**Hand-over after the visit to the survey hire firm**

They rent drones by the week to crews who look for buried iron: old wells, pipes, ordnance. They want a quadcopter that carries two magnetometers, one high and one low, and flies lines close over a field. We expect to build 300 a year. It is a premium product, but hirers are rough with it.

**Carries**
- Two sensor heads, 17.7 x 19.8 x 35.8 mm each, at least 1.5 m apart in flight. The lower one must not swing freely.
- Their electronics, 14.7 x 24.4 x 92.3 mm each, and a survey computer, 112 x 84 x 34 mm.
- On other hires, a camera of up to 0.96 kg on a 44 mm bayonet, flown without the lower sensor.

**Flight**
- 30 minutes with the survey kit, at about 950 W mean.
- 52.8 V full charge, to suit their chargers.
- Hover near 2,900 rpm, where the survey software filters out the rotors.
- At most 9.2 kg at take-off.
- One failed battery must not bring it down.

**Handling**
- One person packs it down in the field, preferably without tools.
- In the van it stands opened out on an 850 x 750 mm shelf for checks, with propellers and survey kit off.
- Crews will pick it up by one arm, land it at 1 m/s on stubble, and brush the lower sensor against bushes: allow a 15 N sideways shove.
- Their workshop must be able to repair a damaged arm.

**Weather**
- -15 to 50 °C, dust and showers.

**Our side**
We are a small drone builder with a few bench assemblers. A mould has to pay for itself over a few hundred shots a year, and we do not laminate composites ourselves.

# The design

## What the hire trade does to it

- **Energy:** 950 W for half an hour is 475 Wh.
- **Lifted by one arm:** 9.2 kg gives 90 N at a motor.
- **Landing at 1 m/s:** stiff legs stop it hard. I take 20 g, so 9.2 x 20 x 9.81 / 2 = 0.9 kN on each skid, and 10 g for a camera behind rubber.
- **Shove on the lower sensor:** 15 N, about 1.04 m below its hinge, is 15.5 N m.

## Getting a sensor 1.5 m from the other, and landing on it

The upper sensor stands on a mast, 635 mm above the plane of the rotor arms. The lower one is the problem, because it hangs where the aircraft has to land.

| Lower sensor on | At the brief's limits | Verdict |
|---|---|---|
| Fixed pole | For 1.5 m, legs splayed 25° must reach 0.94 m down. Their track is 2 x (66 + 437) = 1,006 mm | Overhangs the 850 mm shelf |
| Cable | A 10° swing over 1.04 m moves the sensor 180 mm | Swings freely, and lands where the wash blows it |
| Two-link arm that the ground folds | Short legs; stops hold it in flight | Chosen |

The sensor sits in a 148 mm foam ball. In flight the arm's own weight holds it against its stops, and the sensors are 1.78 m apart. When the ball touches the ground, the knee bends. A cord over pulleys of 46 and 22 mm then swings the root by 22/46 of the knee's angle, so the ball rises under the aircraft. No motor is needed.

Between the ground and the root fitting's hub there are only 265 - 128 = 137 mm, less than the ball. The knee's pin therefore leans 3.9°, which carries the ball about 70 mm to the left, beside the fitting.

## Rotors below, antennas above

The propellers are 533 mm across. With 600 mm between front and rear motors, the discs clear each other by about 67 mm. The motors hang under the arm ends. Upright motors would sweep their blades through the space of the antenna posts, which stand only 20 mm outboard of the motor axes.

| Each rotor | Needed | Available |
|---|---|---|
| Hover torque, 2,900 rpm | 0.6 N m | 0.9 N m rated |
| Peak torque, 4,400 rpm | 0.6 x (4,400 / 2,900)² = 1.4 N m | 1.4 N m peak |
| Peak current at 120 rpm/V | 1.4 x 120 / 9.55 = 17.6 A | 20 A |
| Peak thrust on the bearings | 2.3 x 8 x 9.81 / 4 = 45 N | 0.25 x 0.6 kN static = 150 N axially |

Direct drive needs no gears. Torque goes from the magnet ring through the bell into the hub, so the 8 mm shaft carries thrust and centres the rotor, but drives nothing.

## Arms that fold past each other

Each arm is a 26 x 24 mm carbon tube on a tongue and fork. A sleeve slides over the hinge and screws tight by hand. If all four folded level, front and rear arms would meet beside the hull. The front hinges are skewed 20°, so their motors, which swing 263 mm sideways, rise 263 x sin 20° = 90 mm. The price is an order: front arms fold first.

Two short pins, one in each ear of the fork, leave the middle free for the 5 mm harness.

With 90 N at the motor, the fork is weakest at its cable window, where two 2.7 mm strips remain. Bending gives about 59 MPa and shear across the 30 mm window about 26. That is 85 MPa in 7075-T6, which yields at about 500 and so has ample reserve.

## Legs

Legs unscrew by hand collars. In the hard landing the leg socket tips about the frame's edge, and each inboard M5 screw takes about 0.9 kN x 98 / (2 x 18) = 2.5 kN, about 40 % of its yield load. The 24 x 22 mm tube sees about 208 MPa of bending at the collar. Both need a drop test.

## Power and heat

Two 12-cell packs hold 548 Wh together. Each has its own switch and fuse. On one pack, hover draws 950 / 46.2 = 21 A against the 50 A of its switch. All four motors at full speed would draw about 65 A, so the flight board always holds the total below 50 A. The packs slide in from the tail behind a quarter-turn latch, whose sensor stops the motors from starting while it is open.

Each speed controller lies on a thermal pad on its motor's aluminium seat. The vision processor has a finned sink and a fan. Radio and satellite receiver share a black aluminium spreader in the closed head.

## What the main pieces are made of

| Pieces | Material | Process and what it asks |
|---|---|---|
| Hull shells, tray, cover | PC-ABS, 2 mm | Moulded; draft, and slides only in the main shell |
| Pods, blades, latch, skid tees | PA6-GF30 | Moulded; pods part on their symmetry plane |
| Frame, motor seats, hub plates | 6061-T6 | Laser-cut, then drilled in jigs |
| Camera bracket and plate, board carrier | 5052-H32 | Laser-cut and bent |
| Forks, tongues | 7075-T6 | Turned and milled |
| Sleeves, leg sockets, motor bases and bells | 6061-T6 | Turned |
| Motor shafts | 303 stainless | Turned, seats ground |
| Sensor arm pins | brass | Turned; not magnetic |
| Sensor arm and mast fittings | PETG | Printed; leaning bores and slit clamps need no tooling |
| Ball | soft polyurethane foam | Expanded in a shut mould |

Bought in: carbon tubes cut to length, frameless motor sets, 688 bearings, cells with their management modules, cameras, radio, receiver, computer and sensors. Screws beside the upper sensor are brass.

## Cables

Each arm harness carries two 1.5 mm² conductors, three signal wires and the antenna's coax. The sensor lead leaves each link tube at its end and loops round the hinge.

## Assembly and repair

1. Press the lower bearing onto the open shaft, then join the rotor to the motor base while an anvil backs the upper bearing's inner ring. This way no pressing force passes through the balls.
2. Build each arm on the bench, with the harness soldered to its controller before the pod is shut.
3. Bolt arms and boards to the frame and plug the harnesses in while everything lies open.
4. Close belly, main shell, tray and cover. Add propellers, legs and camera mount.
5. Hang the sensor arm and fit the mast. The spacers are bonded to the mast plate, the posts to the belly plate and the sleeves in the belly to the frame, or they would drop out in the field. The posts stand in seats 1.5 mm deep, which back the bond against knocks.
6. Slide in the batteries and fit their latch. With the packs in, a motor could start under the fitter's hands, so they go in last of all.

For repairs at the motor, the pod cover comes off sideways and the antenna stays on. A whole arm means opening the hull, because its fork bolts to the frame inside.

## Check against the brief

| Target | Verdict |
|---|---|
| Sensors 1.5 m apart | Met in flight, 1.78 m |
| Lower sensor steady | To be tested in wind; a plant that pushes the ball forward can swing the root alone, as the cord only pulls. The push that does so has to be worked out, and a catch added if wind or braking reaches it |
| Kit and computer carried | Met for size: the model seats both heads, both 92.3 mm boxes and the 112 mm computer |
| Camera, 0.96 kg | Met for the 44 mm mount, with the sensor arm off. Mass is at most 8.0 + 0.96 = 8.96 kg of 9.2, but the 8.0 has yet to be weighed; dampers to be tested in a hard landing |
| 30 minutes at 950 W | To be tested; uses 475 of 548 Wh |
| 52.8 V | Met, 12 cells x 4.4 V |
| Hover near 2,900 rpm | To be tested |
| 9.2 kg | Budget 8.0 kg; to be weighed |
| One battery failed | Met for hover current. The limit of 50 A leaves about (50 / 21)^(2/3) = 1.8 times the hover thrust; whether that is enough in gusts is to be tested in flight |
| Shelf 850 x 750 mm | Met, about 760 x 670 mm |
| Packing without tools | Not yet met for mast and sensor arm, which are screwed on; arms, blades, legs and batteries need none. Plain heads would need a key, so the eight screws of mast plate and belly plate have knurled 12 mm knobs. Fingers with 30 N of friction on each side give 30 x 12 = 360 N mm. A new nylon locking patch may take up to about 430 in M3 and 900 in M4, so larger knobs or lighter locks are needed. Whether the screws then turn by hand, and for how many hires their locks hold against vibration, has to be tested |
| Lift by one arm | Fork holds by calculation; bonded tube and nylon pod to be tested |
| 1 m/s landing, 15 N shove | To be tested, once the 15.5 N m is worked out for the root bracket and the tube clamps, which grip by friction |
| Arm repair | Met, but slow |
| -15 to 50 °C | To be tested; the radio's heat has to leave through the walls of the closed head |
| Dust and showers | To be tested; the hull breathes through mesh and relies on varnished boards |
| 300 a year, premium cost | Not shown; each mould has to be costed against its yearly shots |

Weak spots that stay open:

- On level ground the arm rests 0.3° short of its root stop, so a stone under the ball squeezes the foam. The stop needs more travel.
- The folded ball clears the left leg by only about 5.5 mm. The hinges' play must be added up against that.
- When landed, the knee sticks out about 540 mm ahead of the aircraft's centre, between the front propellers. The hire firm has yet to be asked about it.
- The motors have no torque to spare at full speed. If more than 1.4 N m is measured, they must be larger.
- The tightest shaft in the tightest bearing leaves almost no radial play. The fit must be worked out warm, and eased if none is left.

design.py (build123d, millimetres) builds the pieces and their assembly, and ends with product, the parts list, where each made piece names the folder of its shop programs. Its other words: bodies: what moves as one, the first standing still; joins: how the copies of a body hold; joints: a tree, each at 0 in the pose drawn; stops: copies that meet at the end of a range; couples: gears, screws, belts and cables; followers: pushed along until they touch; cables: drawn only; order: each copy with the way it comes from, and how far; show: about six seconds of the product at work; yearly: how many are made in a year; spec: the ratings, loads, sizes and flows of such a product; drives: what moves each axis; tools: tool points with their payload; balances: it walks, flies, swims or balances. Part 1 of 4:

FILE: design.py
"""Folding survey quadcopter with a magnetometer on a mast and another on a self-folding arm."""

import math
from functools import cache

from build123d import *


# The nose points to -y, the aircraft's left is +x. Heights count from the plane of the rotor arms.
WALL = 2
DRAFT, SHUT_OFF = 1, 3
GLUE_GAP = 0.2  # on the diameter of a bonded tube

# Hull. Plans are corners (x, y, radius) of the left half, from the nose to the tail.
NOSE_Y, TAIL_Y, HULL_X, BAY_Y = -138, 130, 67, -48
NOSE_PLAN = [(40, NOSE_Y, 10), (HULL_X, -114, 10)]
HULL_PLAN = [*NOSE_PLAN, (HULL_X, -16, 3), (97, -16, 18), (97, 26, 18), (HULL_X, 26, 3), (HULL_X, 112, 10), (52, TAIL_Y, 10)]
TOWER_PLAN = [*NOSE_PLAN, (HULL_X, BAY_Y, 6)]
SPINE_PLAN = [(12, -70, 5), (12, 125.5, 5)]
HEAD_PLAN = [*NOSE_PLAN, (HULL_X, 114, 12), (54, 132, 12)]
BELLY_Z, DECK_Z, ROOF_Z, SEAM_Z, TOP_Z = -22, 17.5, 109.5, 115, 140
HEAD_INSET, HEAD_DRAFT = 2.6, 3
CROWN = [(-150, 129), (-45, TOP_Z), (104, TOP_Z), (140, 136)]  # (y, z) along the top cover
GASKET_T, GASKET_GAP, SEAL_WASHER_T = 2.5, 1.6, 0.5  # closed-cell foam, which shuts with about 80 N
LAP_T, LAP_H, LAP_PLAY = 0.95, 2, 0.1  # the main shell laps over a lip of the belly
COVER_Z = SEAM_Z + GASKET_GAP
STUB_D, STUB_END, STUB_ROOT = 32, -20.6, -76  # ends counted along the arm from its hinge pin
STUB_COLLAR = (34, 4)
STUB_SEAL = (23, 29, 3)  # foam ring, squeezed between stub and fork
VENT_YS, VENT_Z, VENT_W, VENT_H = range(-102, -80, 7), 60, 3, 56
VENT_Y, VENT_PANEL = sum(VENT_YS) / len(VENT_YS), (34, 74, 0.6)
NOSE_BOSS_X, NOSE_BOSS_Y, NOSE_BOSS_Z, NOSE_BOSS_D, NOSE_WELL = 45, -140, 55, 10, 3  # accessory points, with blanking screws
VENT_MESH, INLET_MESH = (32, 64, 0.2), (22, 36, 0.2)
CABLE_CLIP, CLIP_WAY, CLIP_AXIS = (9, 12, 5), 3, 2.7
INLET_X, INLET_Y, INLET_PITCH, INLET_L = 38, -66, 6, 28
RAIL_XS, RAIL_W, RAIL_H, RAIL_Y, RAIL_L = (15.4, 55), 1.6, 2.2, 33, 146
HULL_SCREWS = [(s * x, y) for x, y in ((54, -36), (54, 60), (20, 118)) for s in (1, -1)]
TRAY_SCREWS = [(48, -108), (-48, -108), (0, -8), (0, 108)]
COVER_SCREWS = [(s * x, y) for x, y in ((24, -122), (50, -34), (50, 32), (50, 98)) for s in (1, -1)]
SPRUE_Y, SPRUE_POCKET = -30, (8, 0.6)  # the tray clears the main shell's sprue mark
LOOM_WINDOW, LOOM_Y = (72, 44), -96
LOOM_SEAL, LOOM_RECESS = (82, 54, 1), 0.7  # foam frame between roof and tray
PILOT_D, CLEAR_D, BOSS_D, COUNTERSINK_D = 2.3, 3.4, 6.2, 6.8  # for 2.9 tapping screws and M3

# Cameras, rangers and lamps
EYE_X, EYE_Z, EYE_Y, EYE_D = 50, 113, -142, 22
PILOT_CAMERA_Z, PILOT_CAMERA_Y, PILOT_RING_D, PILOT_LENS_D = 111, -152, 31, 14
RANGER_X, RANGER_Y, RANGER_D, RANGER_PITCH = 25.5, -145, 7, 11
LENS_D, LENS_PLAY, LENS_L = 10, 0.1, 3
VISOR_W, VISOR_H = 126, 35
VISOR_PINS, VISOR_PIN_D = [(15, 97.5), (-15, 97.5)], 2.5  # (x, z)
BEZEL = 0.8  # bevel round the windows in the top cover's wall
SIDE_EYE_YS, SIDE_RANGER_Y, SIDE_EYE_Z, REAR_EYE_X = (-64, 62), -2, 126, 34
TOP_EYES, TOP_RANGER, TOP_LAMPS = [(0, -30), (0, 90)], (0, 30), [(0, 0), (0, 60)]
BELLY_EYES, BELLY_RANGER, BELLY_LAMPS = [(38, 116), (-38, 116)], (0, 112), [(8, 98), (-8, 98)]  # under the tail, where they look past the survey kit
PORTS = [(-30, -32), (30, -32)]  # USB-C expansion and service ports

# Inner frame and electronics
FRAME_TOP, FRAME_T = -7, 8
FRAME_PLAN = [(38, -133, 8), (62, -111, 8), (62, -13, 6), (86, -13, 8), (86, 23, 8), (62, 23, 6), (62, 72, 8), (27, 124, 6)]
FRAME_WINDOWS = [(0, -22, 92, 26), (0, 34, 92, 32), (37, -68, 24, 36), (-37, -68, 24, 36), (0, -98, 22, 40), (0, 106, 24, 22)]  # x, y, width, length
CARRIER_Y, CARRIER_T, CARRIER_W, CARRIER_H, CARRIER_FOOT = -74, 2, 110, 105, (46, 14)
CARRIER_SCREWS, CARRIER_GUIDE_X = [(14, -63), (-14, -63)], 43
CLINCH_D = 4.2  # hole for M3 self-clinching nuts and standoffs
BOARD_T, SPACER_L = 1.6, 6
POWER_BOARD, POWER_Z = (110, 80), 58
POWER_HOLES = [(x, y) for x in (50, -50) for y in (35, -35)]
POWER_OUTLETS, OUTLET_REACH = [(x, -25) for x in (-38.5, -23.5, 23.5, 38.5)], 14  # XT30 sockets, whose mouths point down
POWER_PLUGS = {"flight": (0, -34), "vision": (-38, 34), "fan": (-26, 34), "radio": (38, 34), "kit": (26, 34), "camera": (12, 34)}
FLIGHT_PLUGS = {"power": (-2, -23), "vision": (-18, -23), "head": (16, -23), "kit": (29, 0), "latch": (0, 24)}
FLIGHT_BOARD, FLIGHT_Y = (68, 56), 34
SOFT_MOUNT_D, SOFT_MOUNT_NECK, SOFT_MOUNT_H, SOFT_MOUNT_TOP = 9, 5.3, 5, (7, 3)  # grommets: rubber under the board, in its holes and over it
SOFT_SLEEVE, SOFT_WASHER = (3.1, 4, 9), (3.2, 9, 0.8)  # the screw tightens on the sleeve and squeezes the grommet by 0.6
BAROMETERS, BAROMETER_FOAM = [(-19, 17), (19, 17)], (7, 7, 4)
FLIGHT_HOLES = [(x, y) for x in (29, -29) for y in (23, -23)]
PROCESSOR, SINK_H, SINK_BASE = (70, 46, 6), 14, 2.5
SINK_HOLES = [(28, 0), (-28, 0)]
SINK_FINS = [(5.5, 1.6), (10, 1.6), (16, 5), (22.2, 1.6)]  # place and thickness, to each side
FAN_S, FAN_T, FAN_PITCH, FAN_BORE, FAN_HUB = 40, 10, 32, 37.4, 21
FAN_SCREWS = [(FAN_PITCH / 2, FAN_PITCH / 2), (-FAN_PITCH / 2, -FAN_PITCH / 2)]
MODULE, MODULE_YS, MODULE_HOLE_X, MODULE_Z = (60, 36, 7), (20, 76), 26, 119
SPREADER, SPREADER_T = (88, 144), 1  # the radio and the RTK receiver lie on it in thermal paste
MODULE_SEAT = MODULE_Z + SPREADER_T
MODULE_LEAD_Z = MODULE_SEAT + 4
SENSOR_HUB, SENSOR_HUB_AT = (24, 44, 5), (29, 30)  # gathers the top cover's leads into one

# Batteries. A pack's x runs outward from its lid, its y toward the tail.
PACK_X, PACK_Y, PACK_Z = 12.2, 39, 63.5
PACK_ROWS = [(2, -86, 86, 87), (56, -85, 85, 85), (69, -75, 66, 84), (72, -72, 61, 79)]  # x, front, rear, height
LID_H = 91.4
CELLS, CELLS_Y = (63, 126, 76), -4
PLUG_W, PLUG_H, PLUG_TIP, PLUG_X = 10, 30, -101, 7
SOCKET, SOCKET_SPARE = (14, 34, 12), 2  # the plug never bottoms
PLUG_KEY = 3  # a bevelled corner beside the plus blades: the plug enters one way only
PACK_PAD, PACK_PAD_X = (20, 30, 4), 48  # presses the pack against the latch
GAUGE_Y, GAUGE_LAMPS, GAUGE_BUTTON = -62, (-9, -3, 3, 9), 18
LATCH_Y, LATCH_L, LATCH_W, LATCH_HUB, LATCH_PIVOT_D = 125.1, 58, 18, 10, 8
LATCH_T, LATCH_RAMP = 3.4, (3, 1.4)  # the ramp draws the packs home against their buffers
LATCH_DISC_D, LATCH_TURN, LATCH_STOP = 23, 90, (125, 145)  # a peg of the shell runs in a notch of the disc
PLUNGER, PLUNGER_BALL, PLUNGER_STROKE, DETENT_R = (4, 9), 2.5, 0.8, 8.8  # M4 ball plungers click in when shut and when open
LATCH_MAGNET, LATCH_SENSOR = (3, 2), (8, 10, 3)

# Rotor arms: front left, rear left, rear right, front right
ARM_NAMES = ("front left", "rear left", "rear right", "front right")
FRONT_X, REAR_X, MOTOR_Y, FRONT_SWEEP, REAR_SWEEP = 345, 319, 300, 32, 36
MOTOR_PLACES = [(FRONT_X, -MOTOR_Y, -FRONT_SWEEP), (REAR_X, MOTOR_Y, REAR_SWEEP), (-REAR_X, MOTOR_Y, 180 - REAR_SWEEP), (-FRONT_X, -MOTOR_Y, 180 + FRONT_SWEEP)]
FRONT, REAR = (0, 3), (1, 2)
SENSES = (-1, 1, -1, 1)  # 1 turns anticlockwise, seen from above
BLADE_HEADINGS = (66, -5, 52, 59)
ARM_L, POD_AT, MOTOR_TILT = 273, 270, 4  # from the hinge pin to the motor's middle and to the pod's
ARM_D, TUBE_WALL = 26, 1
FOLD, FOLD_SKEW = 112, 20  # the front arms rise as they fold, over the rear ones
HINGE_D, KNUCKLE, TONGUE_T = 28.5, 10, 12
PIN_D, PIN_L, PIN_Y, PIN_FACE = 4, 8, 7.5, 10  # a short pin in each ear; the harness passes between them
TONGUE_END, SPIGOT_L, SPIGOT_BORE, HARNESS_BORE = 21, 36, 20, 8
TONGUE_SHOULDER, TONGUE_PLAY, GATE_W, HARNESS_D = 11.7, 0.08, 5.6, 5  # the harness swings out through the gate, on a 21 mm radius
FORK_MOUTH, TONGUE_MOUTH = (11.5, -20), (10, 11.5)  # bore and floor: room for the harness to begin its bend
ARM_KEY, ARM_KEY_X = (3, 8), 25  # a pin in the tongue and a notch in the tube set the motor upright
DOWEL_PRESS, PIN_PLAY = 0.02, 0.03
HINGE_SPRING_SEAT = (8.2, 0.4)  # for a DIN 2093 A 8 disc spring
SLEEVE_RING, SLEEVE_RING_AT, SLEEVE_RING_GROOVE = (26, 1.5), -13, (26.2, 2)  # O-ring that keeps the sleeve from shaking loose
LINER_PLAY = 0.1  # bonded cable bushes
LOCK_THREAD, LOCK_PITCH, LOCK_FROM, LOCK_RELIEF = 28, 1, 15, (26.6, 2)  # M28 x 1 on the tongue
FORK_COLLAR, FORK_TAIL, SHANK_D, SHANK_T, SHANK_FLAT = (31, -20, -17), -106, 24, 14, -24
FORK_SCREWS, FORK_SCREW_D, FORK_WINDOW, SHANK_FILLET = (-80, -100), 5.3, (-74, -44), 4
WINDOW_W, WINDOW_R, TONGUE_ROUND = 8.6, 3, (90, 180)
SLEEVE_D, SLEEVE_L, SLEEVE_TRAVEL, SLEEVE_GROOVE, SLEEVE_GROOVES = 34, 38, 35, (32.8, 2), (-9, 5, 9, 13)

# Pods. The origin is where the tube's axis meets the motor's; x points away from the hull.
POD_WALL, POD_R, POD_TOP_R, POD_RIM, POD_TOP = 1.8, 28, 21, -27, 17
POD_SOCKET_D, POD_SOCKET_END, TUBE_END = 30.4, -38, -8
POST_X, POST_FOOT, POST_R, POST_TIP_R, POST_TOP = 20, -10, 13, 8.5, 84
NECK_TOP, DISH_D, CAP_D, CAP_H, CAP_PLAY = 30, 44, 48, 45, 0.4
CAP_RIM, POD_COLLAR = (49.6, 4), (32, 3)
POD_LAP_T, POD_LAP_H = 0.85, 1.2  # the cover laps over a lip of the shell, on a bead of silicone
POD_SCREWS = {"front": [(-26, 0), (2, 6), (19, -1), (POST_X, 75)], "rear": [(-26, 0), (2, 6), (19, -1), (POST_X, 19)]}
POD_BOSS_D = 8
LAMP_W, LAMP_H, LAMP_Z = 9, 24, 3
DIPOLE_D, DIPOLE_RIBS = 8, (30, 60)

# Motors and propellers. z runs down from the motor's mounting face.
SEAT_Z, SEAT_D, SEAT_T, SEAT_PLAY = -25, 52, 5, 0.3
SEAT_FLAT, SEAT_SCREW_XS, SEAT_TAP = 23, (9, -9), 7  # each half of the pod is screwed to a flat of the seat
POD_RING, POD_RING_GAP = (48, 2), 1.6  # O-ring that seals the pod's rim to the motor
MOTOR_D, MOTOR_PCD, BASE_T, BASE_SPIGOT_D, TUBE_OD, TUBE_L = 66, 30, 6, POD_RING[0], 22, 22
LEAD_R, LEAD_HOLE_D = 17.5, 9
BEARING, BEARING_ZS, INNER_RING_D = (8, 16, 5), (3, 17), 10.6  # 688
RING_PRESS, BELL_PRESS = 0.008, 0.04  # the shaft is m5 under the bearings
CLIP_T, CLIP_GROOVE_D, CLIP_GROOVE_W, CLIP_ROOM = 0.8, 7.6, 0.9, 14.7  # DIN 471 8 x 0.8
STATOR_D, STACK, STACK_Z, SLOTS, POLES, AIR_GAP = 60, 9, 10, 24, 28, 0.3
YOKE_BORE, YOKE_FROM, YOKE_TO = 63.6, 6.7, 25
BELL_LIP, BELL_FLOOR, BELL_FACE, BELL_BORE, BELL_VENT_D, BELL_VENT_R = 21, 23.5, 29, 60, 12, 19.5
ESC_D, PAD_T, ESC_SPACER_D = 48, 0.8, 4.5  # the 1 mm pad, as squeezed down to the spacers
ESC_HOLES = [(0, 20), (0, -20)]
ESC_PHASES, ESC_SUPPLY, ESC_SIGNAL, ESC_LAMP = [(8, y) for y in (14.7, 4.9, -4.9)], [(-6.5, -19.2), (6.5, -19.2)], (-9, 16.2), (16.6, -10)  # pads and plugs
HUB_T, HUB_W, HUB_END_R, HUB_SCREW_R, KEEPER_T, PIVOT_R = 4, 28, 7.5, 9, 2, 21.5
BLADE_ROOT_T, BLADE_EYE_D, BLADE_EDGE, BLADE_WASHER_T = 4.4, 18, 0.8, 1
BLADE_FOLD = (120, -128)  # leading, lagging
BLADE_STATIONS = (0, 0.1, 0.3, 0.55, 0.8, 1)  # along the chord
# From the pivot: chord, thickness, pitch angle, sweep, rise. 533 x 254 propeller.
BLADE_ROWS = [(5, 13, 4, 0, 0, 0), (14, 17, 4, 3, 0, 0), (27, 30, 4, 17, 1, -1), (45, 47, 4, 25, 3, -2), (70, 52, 3.8, 22, 4, -1), (105, 48, 3.4, 18, 4, 1),
              (145, 40, 2.9, 14, 3, 3), (185, 31, 2.3, 11, 3, 5), (220, 21, 1.7, 9.5, 4, 7), (245, 8, 1.1, 8.5, 7, 8)]

# Legs. Lengths run down the leg from the plane of the arms.
LEG_X, LEG_Y, LEG_SPLAY, LEG_L, LEG_D = 66, 5, 25, 279, 24
LEG_THREAD, LEG_FLOOR, LEG_MOUTH, LEG_THREAD_L, LEG_KEY_AT = 28, 33, 61, 7, 37  # M28 x 1
LEG_HOLES = [(-5, 5), (-5, -5), (7, 0)]  # M5; the inboard pair takes the pull of a landing
LEG_RING_D, LEG_RING_L, COLLAR_D, LEG_KEY_D, LEG_TAP = 26.5, 8, 31, 4, 9.5
SKID_D, SKID_L, SKID_CAP_D, SKID_CAP_L = 18, 327, 24, 24
TEE_D, TEE_L, TEE_SHOULDER, TEE_STEM = 23, 40, 15, 28
COMPUTER, COMPUTER_AT, COMPUTER_BACK = (34, 84, 112), 99, 17
CLAMP_ATS, CLAMP_L, CLAMP_D, CLAMP_SCREW_Y = (84, 140), 14, 32, 26
ALTIMETER, ALTIMETER_AT, ALTIMETER_OFF, ALTIMETER_DROP, ALTIMETER_SCREW_Y = (28, 50, 40), 207, 27, 6, 20.5

# Damped camera mount under the nose
MOUNT_Y, SHEET_T, BEND_R, BEND_K, BRACKET_TAIL = -126, 2, 2, 0.38, 28
MOUNT_HALF, STRUT_L, STRUT_TIP, DAMPER_AT, DAMPER_X, DAMPER_L, DAMPER_D, DAMPER_NECK = 28, 48, 28, 19, 58, 18, 17, 8
MOUNT_SCREWS = [(s * 17, y) for y in (-125, -82) for s in (1, -1)]
CONNECTOR_D, CONNECTOR_H, CONNECTOR_SCREW_X = 44, 28, 28

# Sensor arm. In each link's frame the tube runs along -z and +y is toward the tail.
BELLY_PLATE, BELLY_PLATE_Y, BELLY_PLATE_Z, PLATE_T = (56, 118), 7, -72, 3
BELLY_LEG_X, BELLY_LEG_YS, BELLY_LEG_D = 21, (-43, 57), 8
POST_SEAT = 1.5  # the posts are bonded into the belly plate
KNOB, KNOB_LIFT = (12, 8), 0.3  # on the screws of belly plate and mast plate, for bare fingers
ROOT_Y, ROOT_Z, UPPER_LEAN, LOWER_LEAN, ROOT_SWING = 16, -106, 30, 25.5, 62
KNEE_SKEW = 3.9  # the knee's pin leans, so that the ball rises beside the root fitting, behind the left leg
LANDED = 61.7  # the root's angle with skids and ball on level ground
LINK_SCREW_ZS = (11, -11)
LINK_D, ROOT_OFFSET, KNEE_OFFSET, LOWER_OFFSET, UPPER_L, LOWER_L = 20, 26, 38, 64, 531, 573  # so that the folded ball clears the leg
ROOT_SOCKET_D, ROOT_SOCKET = 30, (-33, 13)
ROOT_CHEEKS, ROOT_SCREWS = (-24, 21), [(x, y) for x in (-19, 18) for y in (-13, 13)]
KNEE_SOCKET_D, KNEE_SOCKET, LOWER_SOCKET = 40, (-26, 14), (-72, -32)
KNEE_TONGUE, KNEE_CHEEK, BUSH_FLANGE, LINK_PLAY = 7, 16, 1, 0.2
STOP_HUB_R, STOP_CAM_R, ROOT_KEY, KNEE_KEY = 13, 22, (70, 110), (196, 236)  # a key runs in a gap of the hub
PIVOT_D, BUSH_D, PIVOT_THREAD_L, PIVOT_FLOAT, PIVOT_WASHER = 6, 8, 7.5, 0.2, (4.3, 9, 0.8)
CORD_D, PULLEY_FACE, ROOT_PULLEY_D, KNEE_PULLEY_D, KNEE_DISC_D = 1.5, 28, 46, 22, 44  # pulley sizes at the cord's middle
CORD_X, ROOT_STRAND_X, KNEE_STRAND_X, CORD_FLEET = 24.7, 23.2, 20, 1.5  # the outer strand, the inner one at its two ends, and its room in the leaning pulley
KNEE_SWING = ROOT_SWING * ROOT_PULLEY_D / KNEE_PULLEY_D
CORD_NOTCHES, CORD_EXIT, CORD_EXIT_D = (20, 50), 160, 4.5  # angles at which the cord leaves the grooves
ROOT_PULLEY_SCREW, KNEE_PULLEY_SCREW = (0, 16.5), (-19, -37)
BALL_D, CRADLE_D, BALL_COLLAR_D, BALL_FLAT, BALL_COLLAR_TOP, BALL_TUBE_END = 148, 33, 46, 70, 87, 50
BALL_GRIP = 3  # the foam's bore is this much under the cradle
BALL_BARB, BALL_DRAIN_D, SENSOR_PIN = (39, 10), 6, (3, 32)  # the foam closes over a barb; a cross pin lies under the sensor
TUBE_PLUG = (2.5, 18.6, 6)  # keeps rain out of the lower link
SENSOR, SENSOR_PLAY, SENSOR_BOX = (17.7, 19.8, 35.8), 0.3, (14.7, 92.3, 24.4)  # rubidium head and its electronics
SLIT = 1.5

# Mast
MAST_Y, MAST_D, MAST_PAD_Z, MAST_PLATE, MAST_SPACER_L = -89, 22, 140, (96, 50), 5
MAST_RIB_T, MAST_RIB_Z, MAST_RIB_END = 1, 120, -28  # under the top cover
MAST_SCREWS = [(x, y) for x in (40, -40) for y in (17, -17)]
FOOT_D, FOOT_H, FOOT_SCREWS = 32, 26, [(x, y) for x in (18, -18) for y in (8, -8)]
FOOT_FLANGE = (50, 34)
MAST_COLLAR_Z, MAST_COLLAR_D, MAST_COLLAR_H = 548, 34, 20
YOKE, YOKE_BASE, YOKE_CHEEK, YOKE_SCREW_X = (38, 30, 82), 26, 3.5, 9
YOKE_TIE_ZS = (6, 15)  # holes for a tie round the sensor's lead
HEAD_CRADLE = (31, 41, 28)
YOKE_Z = MAST_COLLAR_Z + MAST_COLLAR_H
HEAD_Z = YOKE_Z + YOKE[2] - YOKE[1] / 2

ON_BASE = (Align.CENTER, Align.CENTER, Align.MIN)
HANGING = (Align.CENTER, Align.CENTER, Align.MAX)

# Places in the aircraft
ARMS = [Pos(x, y) * Rot(0, 0, heading) * Pos(-ARM_L, 0) for x, y, heading in MOTOR_PLACES]
HINGES = [arm * Rot(roll, 0, 0) for arm, roll in zip(ARMS, (FOLD_SKEW, 180, 0, 180 - FOLD_SKEW))]
PODS = [arm * Pos(POD_AT, 0) for arm in ARMS]
TILT = Rot(0, -MOTOR_TILT, 0)
MOTORS = [pod * TILT * Pos(0, 0, SEAT_Z) * Rot(180, 0, 0) for pod in PODS]
ESCS = [motor * Pos(0, 0, -SEAT_T - PAD_T) * Rot(180, 0, 0) for motor in MOTORS]
ROTORS = [motor * Rot(0, 0, place[2] - heading) for motor, place, heading in zip(MOTORS, MOTOR_PLACES, BLADE_HEADINGS)]
PIVOTS = [rotor * Rot(0, 0, turn) * Pos(PIVOT_R, 0, BELL_FACE + HUB_T) for rotor in ROTORS for turn in (0, 180)]
LEGS = [Pos(0, LEG_Y) * Rot(0, 0, turn) * Pos(LEG_X, 0) * Rot(0, -LEG_SPLAY, 0) for turn in (0, 180)]
LEG_TOP = (FRAME_T - FRAME_TOP) / math.cos(math.radians(LEG_SPLAY))
LEG_SEAT = Pos(0, 0, -LEG_TOP) * Rot(0, LEG_SPLAY, 0)
LEG_SCREWS = [tuple((leg * LEG_SEAT * Pos(x, y)).position)[:2] for leg in LEGS for x, y in LEG_HOLES]
FORK_HOLES = [tuple((arm * Pos(x, 0)).position)[:2] for arm in ARMS for x in FORK_SCREWS]
BELLY_LEGS = [(s * BELLY_LEG_X, y) for y in BELLY_LEG_YS for s in (1, -1)]
PACKS = [Pos(0, PACK_Y, PACK_Z) * Rot(0, turn, 0) * Pos(PACK_X, 0) for turn in (0, 180)]
TO_TAIL, TO_NOSE, TO_LEFT = Location(Plane((0, 0, 0), (-1, 0, 0), (0, 1, 0))), Location(Plane.XZ), Location(Plane.YZ)
POWER = Pos(0, CARRIER_Y + SPACER_L, POWER_Z) * TO_TAIL
VISION = Pos(0, CARRIER_Y - CARRIER_T, POWER_Z) * TO_NOSE
FLIGHT = Pos(0, FLIGHT_Y, FRAME_TOP + SOFT_MOUNT_H)
LATCH = Pos(0, LATCH_Y, PACK_Z) * TO_TAIL
NOSE_BOSSES = [Pos(s * NOSE_BOSS_X, NOSE_BOSS_Y, NOSE_BOSS_Z) * TO_NOSE for s in (1, -1)]
ROOT = Pos(0, ROOT_Y, ROOT_Z)
UPPER = ROOT * Rot(-UPPER_LEAN, 0, 0)
KNEE = UPPER * Pos(0, ROOT_OFFSET + KNEE_OFFSET, -UPPER_L)
LOWER = KNEE * Rot(UPPER_LEAN + LOWER_LEAN, 0, 0)
BALL = LOWER * Pos(0, -LOWER_OFFSET, -LOWER_L)
TONGUE_HUB, FORK_HUB = [Rot(-lean, 0, 0) * Rot(0, KNEE_SKEW, 0) * Rot(lean, 0, 0) for lean in (-UPPER_LEAN, LOWER_LEAN)]  # the knee's pin in each link
KNEE_PIN = LOWER * FORK_HUB
MAST = Pos(0, MAST_Y, MAST_PAD_Z + MAST_SPACER_L + PLATE_T)
AIR = Pos(0, 0, BALL_D / 2 - BALL.position.Z)


# ---------------------------------------------------------------- shared features


def rounded(corners, inset=0.0):
    """A face through anticlockwise corners (x, y, radius), moved in by inset."""
    marks = []
    for before, (x, y, r), after in zip(corners[-1:] + corners[:-1], corners, corners[1:] + corners[:1]):
        here = Vector(x, y)
        a, b = (here - Vector(*before[:2])).normalized(), (Vector(*after[:2]) - here).normalized()
        turn = math.atan2(a.cross(b).Z, a.dot(b))
        here += Vector(-a.Y - b.Y, a.X + b.X).normalized() * (inset / math.cos(turn / 2))
        r = r and max(r - inset * math.copysign(1, turn), 0.5)
        run = r * math.tan(abs(turn) / 2)
        marks.append((here - a * run, here + (b - a).normalized() * (r / math.cos(turn / 2) - r), here + b * run))
    edges = []
    for arc, following in zip(marks, marks[1:] + marks[:1]):
        if (arc[0] - arc[2]).length > 1e-6:
            edges.append(Edge.make_three_point_arc(*arc))
        edges.append(Edge.make_line(arc[2], following[0]))
    return Face(Wire(edges))


def plan(half, inset=0.0, z=0.0):
    """A face that is symmetric about x = 0, at height z."""
    return Pos(0, 0, z) * rounded([*half, *[(-x, y, r) for x, y, r in reversed(half)]], inset)


def turned(profile):
    """A body of revolution about z through (radius, z) or (radius, z, corner radius)."""
    with BuildPart() as body:
        revolve(Plane.XZ * rounded([(*p, 0)[:3] for p in profile]), Axis.Z)
    return body.part


def peg(d, length, draft=DRAFT):
    """A round that is d across at z = 0 and widens by draft toward z = length."""
    far = d / 2 + abs(length) * math.tan(math.radians(draft))
    return turned([(0, 0), (d / 2, 0), (far, length), (0, length)])


def slab(face, start, end, plane=Plane.XY, taper=0.0):
    """A flat face drawn out along a plane's normal, narrowing by taper."""
    with BuildPart() as body:
        extrude(plane.offset(start) * face, abs(end - start), dir=plane.z_dir * math.copysign(1, end - start), taper=taper)
    return body.part


def oblong(w, h, r=0.0, x=0.0, y=0.0):
    return rounded([(x + i * w / 2, y + j * h / 2, r) for i, j in ((1, -1), (1, 1), (-1, 1), (-1, -1))])


def polar(r, angle):
    return r * math.cos(math.radians(angle)), r * math.sin(math.radians(angle))


def sector(inner, outer, start, end):
    with BuildSketch() as sketch:
        with BuildLine():
            near, far = CenterArc((0, 0), inner, start, end - start), CenterArc((0, 0), outer, start, end - start)
            Line(near @ 0, far @ 0)
            Line(near @ 1, far @ 1)
        make_face()
    return sketch.sketch.face()


def at_height(points, z):
    return [(x, y, z) for x, y in points]


def allowance(angle):
    return math.radians(abs(angle)) * (BEND_R + BEND_K * SHEET_T)


def flange_place(bends):
    """Where the flat's coordinates lie beyond these bends, each (y where it starts, angle); a positive angle folds up."""
    place = Location()
    for y, angle in bends:
        way, z = math.copysign(1, y), SHEET_T + BEND_R if angle > 0 else -BEND_R
        place *= Pos(0, y, z) * Rot(way * angle, 0, 0) * Pos(0, -y - way * allowance(angle), -z)
    return place


def folded(flat, *sides):
    """A sheet blank folded along lines parallel to x. Each side lists its bends from y = 0 outward."""
    blank, far = slab(flat, 0, SHEET_T), 500
    strip = lambda a, b: Compound((blank & Solid.make_box(2 * far, abs(b - a), SHEET_T, Plane((-far, min(a, b), 0)))).solids())
    with BuildPart() as sheet:
        add(strip(sides[0][0][0], sides[1][0][0] if len(sides) > 1 else -far))
        for bends in sides:
            for k, (y, angle) in enumerate(bends):
                way = math.copysign(1, y)
                hinge = Axis((0, y, SHEET_T + BEND_R if angle > 0 else -BEND_R), (way * math.copysign(1, angle), 0, 0))
                for face in strip(y, y + way).faces().filter_by(Axis.Y).filter_by_position(Axis.Y, y - 0.01, y + 0.01):
                    add(flange_place(bends[:k]) * Solid.revolve(face, abs(angle), hinge))
                add(flange_place(bends[: k + 1]) * strip(y + way * allowance(angle), bends[k + 1][0] if k + 1 < len(bends) else way * far))
    return sheet.part


def pinch_seat(tube_d):
    """Where the screw of a slit clamp bears; the slit points to +y."""
    return Pos(5, tube_d / 2 + 5) * TO_LEFT


def pinch(tube_d, length, screw_zs=(0,)):
    """What is cut from a slit clamp: the slit, and each screw's recess, clearance and pilot."""
    with BuildPart() as cut:
        with Locations((0, tube_d / 2 + 6)):
            Box(SLIT, 16, length)
        with Locations([Pos(0, 0, z) * pinch_seat(tube_d) for z in screw_zs]):
            add(turned([(0, -15.5), (PILOT_D / 2, -15.5), (PILOT_D / 2, -5), (CLEAR_D / 2, -5), (CLEAR_D / 2, 0), (0, 0)]))
            add(slab(oblong(20, 6.6, 3.2, 6.7), 0, 20))
    return cut.part


def pinch_lug(tube_d, start, end):
    return slab(oblong(15, 12, 2, -2.5, tube_d / 2 + 4), start, end)


def make_ring(bore, outside, length):
    """Tubes, washers, spacers and bearing rings."""
    with BuildPart() as ring:
        with BuildSketch():
            Circle(outside / 2)
            Circle(bore / 2, mode=Mode.SUBTRACT)
        extrude(amount=length)
    return ring.part


def make_o_ring(bore, cord):
    with BuildPart() as ring:
        Torus((bore + cord) / 2, cord / 2)
    return ring.part


# ---------------------------------------------------------------- hull


@cache
def hull_half(height, wall=0):
    """The hull from its seam to a height above or below, with the four arm stubs; with a wall, the room inside."""
    up = math.copysign(1, height)
    with BuildPart() as half:
        extrude(plan(HULL_PLAN, wall), abs(height) - wall, taper=DRAFT)
        chamfer(half.edges().group_by(Axis.Z)[-1], 2.4 - 0.6 * wall)
        for arm in ARMS:
            with BuildSketch(Plane(arm * Pos(STUB_ROOT, 0) * TO_LEFT)):
                Circle(STUB_D / 2 - wall)
                Rectangle(STUB_D, STUB_D, align=(Align.CENTER, Align.MAX), mode=Mode.SUBTRACT)
            extrude(amount=STUB_END - STUB_ROOT)
            if not wall:
                add(arm * Pos(STUB_END, 0) * TO_LEFT * slab(sector(STUB_D / 4, STUB_COLLAR[0] / 2, 0, 180), 0, -STUB_COLLAR[1]))
    return half.part if up > 0 else half.part.mirror(Plane.XY)


def hull_seam(wall, height):
    """The hull's outline at its seam, moved in by wall and drawn upward."""
    return slab(hull_half(DECK_Z, wall).faces().sort_by(Axis.Z)[0], 0, height)


def hull_rebate():
    return hull_seam(WALL - LAP_T - LAP_PLAY, LAP_H + LAP_PLAY)


@cache
def main_body(wall=0):
    with BuildPart() as body:
        add(hull_half(DECK_Z, wall))
        for outline in (TOWER_PLAN, SPINE_PLAN):
            extrude(plan(outline, wall), ROOF_Z - wall, taper=DRAFT)
    return body.part


def rails(start, end):
    return [slab(oblong(RAIL_W, RAIL_L, 0.5, s * x, RAIL_Y), start, end) for x in RAIL_XS for s in (1, -1)]


def roof_pilots():
    return [Pos(x, y, ROOF_Z - 9) * peg(PILOT_D, 9, 0) for x, y in TRAY_SCREWS]


def plug_windows(length=5):
    return [slab(oblong(PLUG_W + 1.5, PLUG_H + 2, 1, s * (PACK_X + PLUG_X), PACK_Z), 5 - BAY_Y, 5 - BAY_Y - length, Plane.XZ) for s in (1, -1)]


def on_tower(x, y, z, heading):
    """A place on the nose's drafted wall, looking out; x, y lie on its plan."""
    return Pos(x, y) * Rot(0, 0, heading) * Rot(0, -DRAFT, 0) * Pos(0, 0, z) * TO_LEFT


def carrier_guides():
    """Ribs under the roof, whose tapered slots take the carrier's top edge."""
    middle, edge, half = CARRIER_Y - CARRIER_T / 2, FRAME_TOP + CARRIER_H, CARRIER_T / 2 + 0.02
    fork = Pos(middle, edge) * plan([(half - 0.1, 2, 0), (half + 0.1, -2, 0), (half + 1, -5, 0), (4.5, -5, 0), (5.5, ROOF_Z - WALL / 2 - edge, 0)])
    blades = [slab(oblong(1.1, 20, 0, s * CARRIER_GUIDE_X, middle), edge - 6, ROOF_Z, taper=-0.6) for s in (1, -1)]
    return [blade & slab(fork, -HULL_X, HULL_X, Plane.YZ) for blade in blades]


VISOR_SEATS = [Pos(x, NOSE_Y + z * math.tan(math.radians(DRAFT)), z) * TO_TAIL for x, z in VISOR_PINS]
DIMPLE_R = PLUNGER_STROKE + PLUNGER_BALL / 2 * (math.sqrt(2) - 1)  # a 90 degree cone that the ball fills


def latch_boss():
    """The latch's seat, with its pivot, its stop and the dimples of its detent."""
    disc, pivot, top = LATCH_DISC_D / 2, LATCH_PIVOT_D / 2, LATCH_HUB + 0.6
    with BuildPart() as boss:
        add(turned([(0, -2), (disc, -2), (disc, 0), (pivot, 0), (pivot - 0.1, top), (0, top)]))
        extrude(sector(8, disc - 0.3, *LATCH_STOP), 3)
        with PolarLocations(DETENT_R, 360 // LATCH_TURN):
            add(turned([(0, -DIMPLE_R), (DIMPLE_R, 0), (0, 0)]), mode=Mode.SUBTRACT)
    return boss.part


def make_main_shell():
    with BuildPart() as shell:
        add(main_body())
        add(rails(DECK_Z, DECK_Z + RAIL_H))
        add(LATCH * latch_boss())
        with Locations(NOSE_BOSSES):
            add(peg(NOSE_BOSS_D, -15))
            add(Pos(0, 0, -NOSE_WELL) * peg(BOSS_D, NOSE_WELL), mode=Mode.SUBTRACT)
            add(peg(PILOT_D, -15, 0), mode=Mode.SUBTRACT)
        add(main_body(WALL), mode=Mode.SUBTRACT)
        add(hull_rebate(), mode=Mode.SUBTRACT)
        with Locations(at_height(HULL_SCREWS, FRAME_TOP)):
            add(peg(BOSS_D, DECK_Z - FRAME_TOP - 1, 0.6))
            add(peg(PILOT_D, DECK_Z - FRAME_TOP - 3, -0.5), mode=Mode.SUBTRACT)
        with Locations(at_height(TRAY_SCREWS, ROOF_Z - 9)):
            add(peg(BOSS_D, 8))
        add(carrier_guides())
        add(roof_pilots(), mode=Mode.SUBTRACT)
        add(slab(oblong(*LOOM_WINDOW, 6, 0, LOOM_Y), ROOF_Z - 3, ROOF_Z), mode=Mode.SUBTRACT)
        add(slab(oblong(LOOM_SEAL[0] + 1, LOOM_SEAL[1] + 1, 10, 0, LOOM_Y), ROOF_Z - LOOM_RECESS, ROOF_Z), mode=Mode.SUBTRACT)
        with Locations([on_tower(s * HULL_X, VENT_Y, VENT_Z, 90 - 90 * s) for s in (1, -1)]):
            add(slab(oblong(*VENT_PANEL[:2], 3), -VENT_PANEL[2], 1, taper=-20), mode=Mode.SUBTRACT)
        add([slab(oblong(VENT_W, VENT_H, 1.2, y, VENT_Z), -HULL_X, HULL_X, Plane.YZ) for y in VENT_YS], mode=Mode.SUBTRACT)
        add(plug_windows(), mode=Mode.SUBTRACT)
        add([lens_hole(seat, VISOR_PIN_D) for seat in VISOR_SEATS], mode=Mode.SUBTRACT)
        add(LATCH * Pos(0, 0, -4) * peg(PILOT_D, LATCH_HUB + 6, 0), mode=Mode.SUBTRACT)
    return shell.part


def make_loom_gasket():
    with BuildPart() as gasket:
        extrude(oblong(*LOOM_SEAL[:2], 10), LOOM_SEAL[2])
        extrude(oblong(*LOOM_WINDOW, 6), LOOM_SEAL[2], mode=Mode.SUBTRACT)
    return gasket.part


def belly_wells():
    """Counterbores in which the hull screws' heads lie."""
    return [Pos(x, y, FRAME_TOP - FRAME_T - WALL) * peg(6.6, -6) for x, y in HULL_SCREWS]


def ranger_holes(place):
    return [place * Pos(s * RANGER_PITCH / 2, 0, -0.5) * peg(RANGER_D + LENS_PLAY, WALL + 1, 0) for s in (1, -1)]


def lens_hole(place, d=LENS_D):
    return place * Pos(0, 0, -0.5) * peg(d + LENS_PLAY, WALL + 1, 0)


def in_belly(x, y):
    return Pos(x, y, BELLY_Z + WALL) * Rot(180, 0, 0)


UNDER_FRAME = FRAME_TOP - FRAME_T
# Metal sleeves pass through the belly, so that the screws of the camera bracket and the sensor arm clamp no plastic
BRACKET_SLEEVE, POST_SLEEVE = (3.2, 6, UNDER_FRAME - BELLY_Z), (4.3, 8, UNDER_FRAME - BELLY_Z)
BELLY_BOSSES = [(HULL_SCREWS, 10, CLEAR_D), (MOUNT_SCREWS, 9, BRACKET_SLEEVE[1] + 0.6), (BELLY_LEGS, 11, POST_SLEEVE[1] + 0.6)]  # places, outside, hole
INLETS = [(s * INLET_X + k * INLET_PITCH, INLET_Y) for s in (1, -1) for k in (-1, 0, 1)]


def belly_holes():
    return [Pos(x, y, UNDER_FRAME) * peg(d, BELLY_Z - UNDER_FRAME, -0.5) for points, _, d in BELLY_BOSSES for x, y in points]


def make_belly_shell():
    with BuildPart() as shell:
        add(hull_half(BELLY_Z))
        add(hull_half(BELLY_Z, WALL), mode=Mode.SUBTRACT)
        add(hull_seam(WALL - LAP_T, LAP_H) - hull_seam(WALL, LAP_H))
        add([Pos(x, y, UNDER_FRAME) * peg(d, BELLY_Z - UNDER_FRAME + 1) for points, d, _ in BELLY_BOSSES for x, y in points])
        add(belly_holes(), mode=Mode.SUBTRACT)
        add(belly_wells(), mode=Mode.SUBTRACT)
        for leg in LEGS:
            add(slab(oblong(LEG_THREAD + 4.6, LEG_THREAD + 1, LEG_THREAD / 2, (leg * Pos(0, 0, -23.2)).position.X, LEG_Y), BELLY_Z, BELLY_Z + WALL), mode=Mode.SUBTRACT)
        add([lens_hole(in_belly(*p)) for p in BELLY_EYES + BELLY_LAMPS] + ranger_holes(in_belly(*BELLY_RANGER)), mode=Mode.SUBTRACT)
        add(lens_hole(in_belly(0, MOUNT_Y + 16), 6), mode=Mode.SUBTRACT)  # camera lead
        add([slab(oblong(VENT_W, INLET_L, 1.2, x, y), BELLY_Z, BELLY_Z + WALL) for x, y in INLETS], mode=Mode.SUBTRACT)
    return shell.part


@cache
def tray_body(wall=0):
    slope = math.tan(math.radians(HEAD_DRAFT))
    return slab(plan(HEAD_PLAN, HEAD_INSET + wall + (SEAM_Z - ROOF_Z - wall) * slope), ROOF_Z + wall, SEAM_Z, taper=-HEAD_DRAFT)


def lead_notches():
    """Ways for the nose cameras' leads through the tray's rim, potted with silicone once the leads lie in them."""
    return [slab(oblong(5, 20, 0, x, NOSE_Y + 9), ROOF_Z + WALL + 0.6, SEAM_Z) for x in (-EYE_X, 0, RANGER_X, EYE_X)]


def make_head_tray():
    floor = ROOF_Z + WALL
    with BuildPart() as tray:
        add(tray_body())
        add(tray_body(WALL), mode=Mode.SUBTRACT)
        add(lead_notches(), mode=Mode.SUBTRACT)
        add(rails(ROOF_Z - RAIL_H, ROOF_Z))
        add(Pos(0, SPRUE_Y, ROOF_Z + SPRUE_POCKET[1]) * peg(SPRUE_POCKET[0], -SPRUE_POCKET[1], 30), mode=Mode.SUBTRACT)
        with Locations(at_height(COVER_SCREWS + [(s * MODULE_HOLE_X, y) for y in MODULE_YS for s in (1, -1)], MODULE_Z)):
            add(peg(BOSS_D, floor - MODULE_Z))
            add(peg(PILOT_D + 0.1, floor - MODULE_Z - 0.9, -0.6), mode=Mode.SUBTRACT)
        add(slab(oblong(LOOM_WINDOW[0], LOOM_WINDOW[1] - 6, 6, 0, LOOM_Y), ROOF_Z, floor), mode=Mode.SUBTRACT)
        with Locations(at_height(TRAY_SCREWS, floor)):
            Hole(CLEAR_D / 2, WALL)
    return tray.part


def make_cover_gasket():
    with BuildPart() as gasket:
        extrude(plan(HEAD_PLAN, HEAD_INSET), GASKET_T)
        extrude(plan(HEAD_PLAN, HEAD_INSET + 3), GASKET_T, mode=Mode.SUBTRACT)
    return gasket.part


@cache
def cover_body(wall=0):
    front, brow, nape, rear = CROWN
    side = rounded([(front[0], ROOF_Z, 0), (rear[0], ROOF_Z, 0), (*rear, 0), (*nape, 40), (*brow, 60), (*front, 0)], wall)
    with BuildPart() as body:
        extrude(plan(HEAD_PLAN, HEAD_INSET + wall, COVER_Z), 30, taper=HEAD_DRAFT)
        add(slab(side, -HULL_X, HULL_X, Plane.YZ), mode=Mode.INTERSECT)
        walls = [f for f in body.faces() if abs(f.normal_at().Z) < 0.2]
        fillet([e for f in walls for e in f.edges() if e.bounding_box().min.Z > COVER_Z + 1], 4.5 - wall)
    return body.part


def in_cover_wall(x, y, heading):
    """A place on the inside of the top cover's wall, looking out; x, y lie on its plan."""
    return Pos(x, y, COVER_Z) * Rot(0, 0, heading) * Pos(-HEAD_INSET - WALL, 0) * Rot(0, -HEAD_DRAFT, 0) * Pos(0, 0, SIDE_EYE_Z - COVER_Z) * TO_LEFT


def in_cover_top(x, y):
    return Pos(x, y, TOP_Z - WALL)


WALL_EYES = [in_cover_wall(s * HULL_X, y, 90 - 90 * s) for s in (1, -1) for y in SIDE_EYE_YS] + [in_cover_wall(s * REAR_EYE_X, HEAD_PLAN[-1][1], 90) for s in (1, -1)]
WALL_RANGERS = [in_cover_wall(s * HULL_X, SIDE_RANGER_Y, 90 - 90 * s) for s in (1, -1)] + [in_cover_wall(0, HEAD_PLAN[-1][1], 90)]
WALL_WINDOWS = [(place, LENS_D + LENS_PLAY) for place in WALL_EYES] + [(place * Pos(s * RANGER_PITCH / 2, 0), RANGER_D + LENS_PLAY) for place in WALL_RANGERS for s in (1, -1)]


def cover_wells():
    """Counterbores of the cover screws, and the holes of the mast's M3 inserts."""
    return [Pos(x, y, MODULE_Z + WALL) * peg(6.2, TOP_Z - MODULE_Z) for x, y in COVER_SCREWS] + [Pos(x, MAST_Y + y, MAST_PAD_Z) * peg(4, -8, 0) for x, y in MAST_SCREWS]


def make_top_cover(drilled=True):
    with BuildPart() as cover:
        add(cover_body())
        add(cover_body(WALL), mode=Mode.SUBTRACT)
        for x, y in COVER_SCREWS:
            add(Pos(x, y, MODULE_Z) * peg(9.2, TOP_Z - MODULE_Z) & cover_body(WALL / 2))
        with Locations([(x, MAST_Y + y, MAST_PAD_Z) for x, y in MAST_SCREWS]) as pads:
            places = pads.locations
        for place in places:
            add(place * peg(8, -9.5) - cover_body(WALL / 2))
            add(place * Pos(0, 0, -10.5) * peg(7.6, 10) & cover_body(WALL / 4))
        for x, _ in MAST_SCREWS[::2]:
            add(slab(oblong(MAST_RIB_T, MAST_RIB_END - NOSE_Y, 0, x, (MAST_RIB_END + NOSE_Y) / 2), MAST_RIB_Z, TOP_Z, taper=-0.6) & cover_body(WALL / 2))
        add(cover_wells(), mode=Mode.SUBTRACT)
        with Locations(at_height(COVER_SCREWS, MODULE_Z + WALL)):
            Hole(CLEAR_D / 2, WALL)
        add([lens_hole(in_cover_top(*p)) for p in TOP_EYES + TOP_LAMPS + PORTS] + ranger_holes(in_cover_top(*TOP_RANGER)), mode=Mode.SUBTRACT)
        if drilled:
            for place, d in WALL_WINDOWS:
                with Locations(place * Pos(0, 0, WALL)):
                    CounterSinkHole(d / 2, d / 2 + BEZEL, WALL + 0.5, 90)
    return cover.part


NOSE_EYES = [Pos(s * EYE_X, EYE_Y + WALL, EYE_Z) * TO_NOSE for s in (1, -1)]
NOSE_RANGER = Pos(RANGER_X, RANGER_Y + WALL, PILOT_CAMERA_Z) * TO_NOSE * Rot(0, 0, 90)
NOSE_CAMERA = Pos(0, PILOT_CAMERA_Y + WALL, PILOT_CAMERA_Z) * TO_NOSE


@cache
def visor_body(wall=0):
    """The nose with the barrels of its cameras; with a wall, what lies behind the visor."""
    with BuildPart() as body:
        extrude(plan(TOWER_PLAN, wall - WALL), TOP_Z + 40, taper=DRAFT)
        for place, d, depth in ((NOSE_EYES[0], EYE_D, 30), (NOSE_EYES[1], EYE_D, 30), (NOSE_CAMERA, PILOT_RING_D, 20)):
            r = d / 2 - wall
            add(place * turned([(0, -depth), (r + 0.5, -depth), (r - 0.3, WALL - wall, 2.5 - wall), (0, WALL - wall)]))
        add(NOSE_RANGER * slab(oblong(27 - 2 * wall, 16 - 2 * wall, 7 - wall), -12, WALL - wall, taper=2))
    return body.part


def make_visor():
    with BuildPart() as visor:
        add(visor_body())
        add(slab(oblong(VISOR_W + 1, VISOR_H + 1, 9, 0, PILOT_CAMERA_Z + 0.5), 108, 160, Plane.XZ, DRAFT), mode=Mode.INTERSECT)
        add(visor_body(WALL), mode=Mode.SUBTRACT)
        add([*map(lens_hole, NOSE_EYES), lens_hole(NOSE_CAMERA, PILOT_LENS_D), *ranger_holes(NOSE_RANGER)], mode=Mode.SUBTRACT)
        add([seat * Pos(0, 0, -1) * peg(VISOR_PIN_D, WALL + 1, 0) for seat in VISOR_SEATS])
    return visor.part


def make_pad(width, length, thickness):
    """Die-cut foam and mesh, and small potted modules."""
    with BuildPart() as pad:
        extrude(oblong(width, length, 2), thickness)
    return pad.part


def make_cable_clip():
    """The cable runs along y and is pressed in from above."""
    width, length, height = CABLE_CLIP
    with BuildPart() as clip:
        extrude(oblong(width, length, 1), 1)
        extrude(oblong(CLIP_WAY + 2, length / 2), height)
        add(slab(oblong(CLIP_WAY - 1, length), CLIP_AXIS, height), mode=Mode.SUBTRACT)
        with Locations(Pos(0, 0, CLIP_AXIS) * TO_NOSE):
            Hole(CLIP_WAY / 2)
    return clip.part


FRAME_TAPS = {5: FORK_HOLES, 4: BELLY_LEGS, 3: MOUNT_SCREWS + CARRIER_SCREWS + [(x, FLIGHT_Y + y) for x, y in FLIGHT_HOLES]}
FRAME_HOLES = {CLEAR_D: HULL_SCREWS, 5.3: LEG_SCREWS}


def frame_windows():
    return [oblong(w, h, 6, x, y) for x, y, w, h in FRAME_WINDOWS]


def make_frame():
    with BuildPart() as frame:
        extrude(plan(FRAME_PLAN), -FRAME_T)
        extrude(frame_windows(), -FRAME_T, mode=Mode.SUBTRACT)
        for d, points in (FRAME_TAPS | FRAME_HOLES).items():
            with Locations(points):
                Hole(d / 2)
    return frame.part

# ---------------------------------------------------------------- electronics

CARRIER_BENDS = [(CARRIER_FOOT[1] / 2, 90)]
CARRIER = Pos(0, CARRIER_Y + BEND_R + CARRIER_FOOT[1] / 2, FRAME_TOP) * Rot(0, 0, 180)


def carrier_flat(drilled=True):
    w, foot = CARRIER_FOOT[0] / 2, CARRIER_FOOT[1] / 2
    frame_level = foot + allowance(90) - BEND_R - SHEET_T
    middle = frame_level + POWER_Z - FRAME_TOP
    with BuildSketch() as flat:
        add(plan([(w, -foot, 3), (w, frame_level + 18, 4), (CARRIER_W / 2, frame_level + 25, 4), (CARRIER_W / 2, frame_level + CARRIER_H, 4)]))
        with Locations([(x, CARRIER.position.Y - y) for x, y in CARRIER_SCREWS]):
            Circle(CLEAR_D / 2, mode=Mode.SUBTRACT)
        with Locations((0, middle)):
            with Locations((44, 0), (-44, 0)):
                RectangleRounded(12, 52, 4, mode=Mode.SUBTRACT)
            with Locations((0, 30), (0, -31)):
                RectangleRounded(60, 10, 4, mode=Mode.SUBTRACT)
            if drilled:
                with Locations(POWER_HOLES + SINK_HOLES):
                    Circle(CLINCH_D / 2, mode=Mode.SUBTRACT)
    return flat.sketch.face()


def make_carrier():
    with BuildPart() as carrier:
        add(folded(carrier_flat(), CARRIER_BENDS))
    return carrier.part


SOCKETS = [(s * (PACK_X + PLUG_X), PACK_Z - POWER_Z, turn) for s, turn in ((-1, 0), (1, 180))]  # the right pack lies upside down, and so does its socket
SOCKET_PLACES = [Pos(x, y) * Rot(0, 0, turn) for x, y, turn in SOCKETS]
# Pin, x, y, hole: 1 is plus, 2 minus, 3 and 4 the SMBus, and 5 tells the pack which bay it is in
SOCKET_PINS = [(1 if y > 0 else 2, x, y, 1.8) for x in (2, -2) for y in (11, 7, -7, -11)] + [(3, -3.5, 0, 1), (4, 0, 0, 1), (5, 3.5, 0, 1)]
OUTLET_PITCH = 5
OUTLET_PINS = [(s * x, y, d) for x, y, d in ((OUTLET_PITCH / 2, 0, 1.9), (5.5, -5, 1)) for s in (1, -1)]  # XT30PW


def bare_board(size, holes):
    with BuildPart() as board:
        extrude(oblong(*size, 3), BOARD_T)
        for d, points in holes.items():
            with Locations(points):
                Hole(d / 2)
    return board.part


def make_power_board():
    pins = [(*tuple((place * Pos(u, v)).position)[:2], d) for place in SOCKET_PLACES for _, u, v, d in SOCKET_PINS]
    pins += [(x + u, y + v, d) for x, y in POWER_OUTLETS for u, v, d in OUTLET_PINS]
    return bare_board(POWER_BOARD, {3.2: POWER_HOLES} | {size: [(x, y) for x, y, d in pins if d == size] for *_, size in pins})


def make_flight_board():
    return bare_board(FLIGHT_BOARD, {SOFT_MOUNT_NECK: FLIGHT_HOLES})


def make_soft_mount():
    with BuildPart() as grommet:
        for z, size in ((0, (SOFT_MOUNT_D, SOFT_MOUNT_H)), (SOFT_MOUNT_H, (SOFT_MOUNT_NECK, BOARD_T)), (SOFT_MOUNT_H + BOARD_T, SOFT_MOUNT_TOP)):
            add(Pos(0, 0, z) * make_ring(SOFT_SLEEVE[1], *size))
    return grommet.part


def make_speed_controller():
    with BuildPart() as board:
        Cylinder(ESC_D / 2, BOARD_T, align=ON_BASE)
        with Locations(ESC_HOLES):
            Hole(1.35)
        extrude(oblong(12, 8, 1.5, ESC_D / 2), BOARD_T, mode=Mode.SUBTRACT)  # way for the motor leads
    return board.part


def sink_section():
    """Corners of the heat sink's extruded section."""
    half = [(y + s * t / 2, z) for y, t in SINK_FINS for s, z in ((-1, SINK_BASE), (-1, SINK_H), (1, SINK_H), (1, SINK_BASE))][:-1] + [(PROCESSOR[1] / 2, 0)]
    return half[::-1] + [(-y, z) for y, z in half]


def make_heat_sink():
    with BuildPart() as sink:
        with BuildSketch(Plane.YZ):
            Polygon(*sink_section(), align=None)
        extrude(amount=PROCESSOR[0] / 2, both=True)
        with Locations(SINK_HOLES):
            Hole(CLEAR_D / 2)
        with Locations(FAN_SCREWS):
            Hole(PILOT_D / 2)
    return sink.part


def make_vision_processor():
    with BuildPart() as module:
        extrude(oblong(*PROCESSOR[:2], 2), PROCESSOR[2])
        with Locations(SINK_HOLES):
            Hole(1.6)
    return module.part


def make_fan_frame():
    with BuildPart() as frame:
        extrude(oblong(FAN_S, FAN_S, 3.4), FAN_T)
        Hole(FAN_BORE / 2)
        Cylinder(FAN_HUB / 2, 2, align=ON_BASE)
        with PolarLocations((FAN_HUB + FAN_BORE) / 4, 3, -90):
            Box(10, 3.8, 2, align=ON_BASE)
        with GridLocations(FAN_PITCH, FAN_PITCH, 2, 2):
            Hole(1.75)
    return frame.part


def make_fan_rotor():
    with BuildPart() as rotor:
        with Locations((0, 0, 6)):
            Cylinder(FAN_HUB / 2, 7.2)
            with PolarLocations(13.6, 7):
                Box(8, 8, 0.8, rotation=(38, 0, 0))
    return rotor.part


def make_radio_module():
    """A shielded module on its own board: the radio, and the RTK receiver."""
    with BuildPart() as module:
        extrude(oblong(*MODULE[:2], 2), BOARD_T)
        extrude(oblong(MODULE[0] - 18, MODULE[1] - 4, 1), MODULE[2])
        with GridLocations(2 * MODULE_HOLE_X, 0, 2, 1):
            Hole(1.6)
    return module.part


def make_heat_spreader():
    """Passes the radio's heat to the walls of the closed head."""
    with BuildPart() as spreader:
        extrude(oblong(*SPREADER, 6), SPREADER_T)
        with GridLocations(2 * MODULE_HOLE_X, MODULE_YS[1] - MODULE_YS[0], 2, 2):
            Hole(CLEAR_D / 2)
    return spreader.part


def make_camera(lens_d=LENS_D, body_d=14, depth=4):
    with BuildPart() as camera:
        add(turned([(0, -depth), (body_d / 2, -depth), (body_d / 2, 0), (lens_d / 2, 0), (lens_d / 2, LENS_L, 0.4), (lens_d / 2 - 1.2, LENS_L), (lens_d / 4, LENS_L - 1), (0, LENS_L - 0.6)]))
    return camera.part


def make_ranger():
    with BuildPart() as ranger:
        extrude(oblong(21, 10, 4.5), -4)
        with GridLocations(RANGER_PITCH, 0, 2, 1):
            Cylinder(RANGER_D / 2, LENS_L - 0.5, align=ON_BASE)
    return ranger.part


def make_beacon():
    with BuildPart() as lamp:
        add(turned([(0, -4), (7, -4), (7, 0), (LENS_D / 2, 0), (LENS_D / 2, 5, 2.5), (0, 5)]))
    return lamp.part


def make_port():
    with BuildPart() as port:
        add(turned([(0, -7), (7, -7), (7, 0), (LENS_D / 2, 0), (LENS_D / 2, WALL), (0, WALL)]))
        add(slab(oblong(8.4, 2.6, 1.2), WALL - 6.2, WALL), mode=Mode.SUBTRACT)  # USB-C
    return port.part


def make_port_plug(height):
    """A USB-C shell under a head: the dust cover, or the kit's plug."""
    with BuildPart() as plug:
        extrude(oblong(13, 9, 3), height)
        extrude(oblong(8.4, 2.64, 1.2), -6)
    return plug.part


# ---------------------------------------------------------------- batteries


@cache
def pack_body(wall=0):
    lifts = (0, 0.4 * wall, 0.6 * wall, wall)
    with BuildPart() as body:
        loft([Plane.YZ.offset(x - lift) * oblong(rear - front - 2 * wall, h - 2 * wall, 5 - wall, (front + rear) / 2) for (x, front, rear, h), lift in zip(PACK_ROWS, lifts)], ruled=True)
    return body.part


def plug_notch():
    return slab(oblong(6, PLUG_H + 1.3, 0, PACK_ROWS[0][1] + 1), WALL, WALL + PLUG_W + 0.1, Plane.YZ, SHUT_OFF)


GAUGE = Pos(PACK_ROWS[-1][0] - WALL, GAUGE_Y) * TO_LEFT


def gauge_studs(play):
    return [Pos(0, y) * peg(2.5 + play, WALL + 0.2, 0) for y in GAUGE_LAMPS] + [Pos(0, GAUGE_BUTTON) * peg(7 + play, WALL + 0.2, 0)]


def make_battery_case():
    with BuildPart() as case:
        add(pack_body())
        add([pack_body(WALL), plug_notch()], mode=Mode.SUBTRACT)
        add([GAUGE * stud for stud in gauge_studs(0.3)], mode=Mode.SUBTRACT)
    return case.part


def make_charge_gauge():
    with BuildPart() as gauge:
        extrude(oblong(10, 38, 2, 0, 5), -1.6)
        add(gauge_studs(0))
    return gauge.part


def make_battery_lid():
    """Its edges stand proud of the case, and run behind the rails of deck and tray."""
    _, front, rear, height = PACK_ROWS[0]
    with BuildPart() as lid:
        add(slab(oblong(rear - front, LID_H, 5), 0, WALL, Plane.YZ))
        for inset, mode in ((WALL + 0.15, Mode.ADD), (WALL + 1.35, Mode.SUBTRACT)):  # locating lip
            add(slab(oblong(rear - front - 2 * inset, height - 2 * inset, 5 - inset), WALL, WALL + 2, Plane.YZ), mode=mode)
        add(slab(oblong(10, PLUG_H + 1, 0, front), WALL, WALL + 2, Plane.YZ), mode=Mode.SUBTRACT)
    return lid.part


def make_cell_stack():
    depth, length, height = CELLS
    with BuildPart() as cells:
        add(slab(oblong(length - 2, height - 2), 0, depth, Plane.YZ))
        add([slab(oblong(length, height), k * depth / 12, (k + 1) * depth / 12 - 0.4, Plane.YZ) for k in range(12)])
    return cells.part


def plug_section(play=0.0):
    x, y = PLUG_W / 2, PLUG_H / 2
    return rounded([(x, -y, 1), (x, y - PLUG_KEY, 1), (x - PLUG_KEY, y, 1), (-x, y, 1), (-x, -y, 1)], -play)
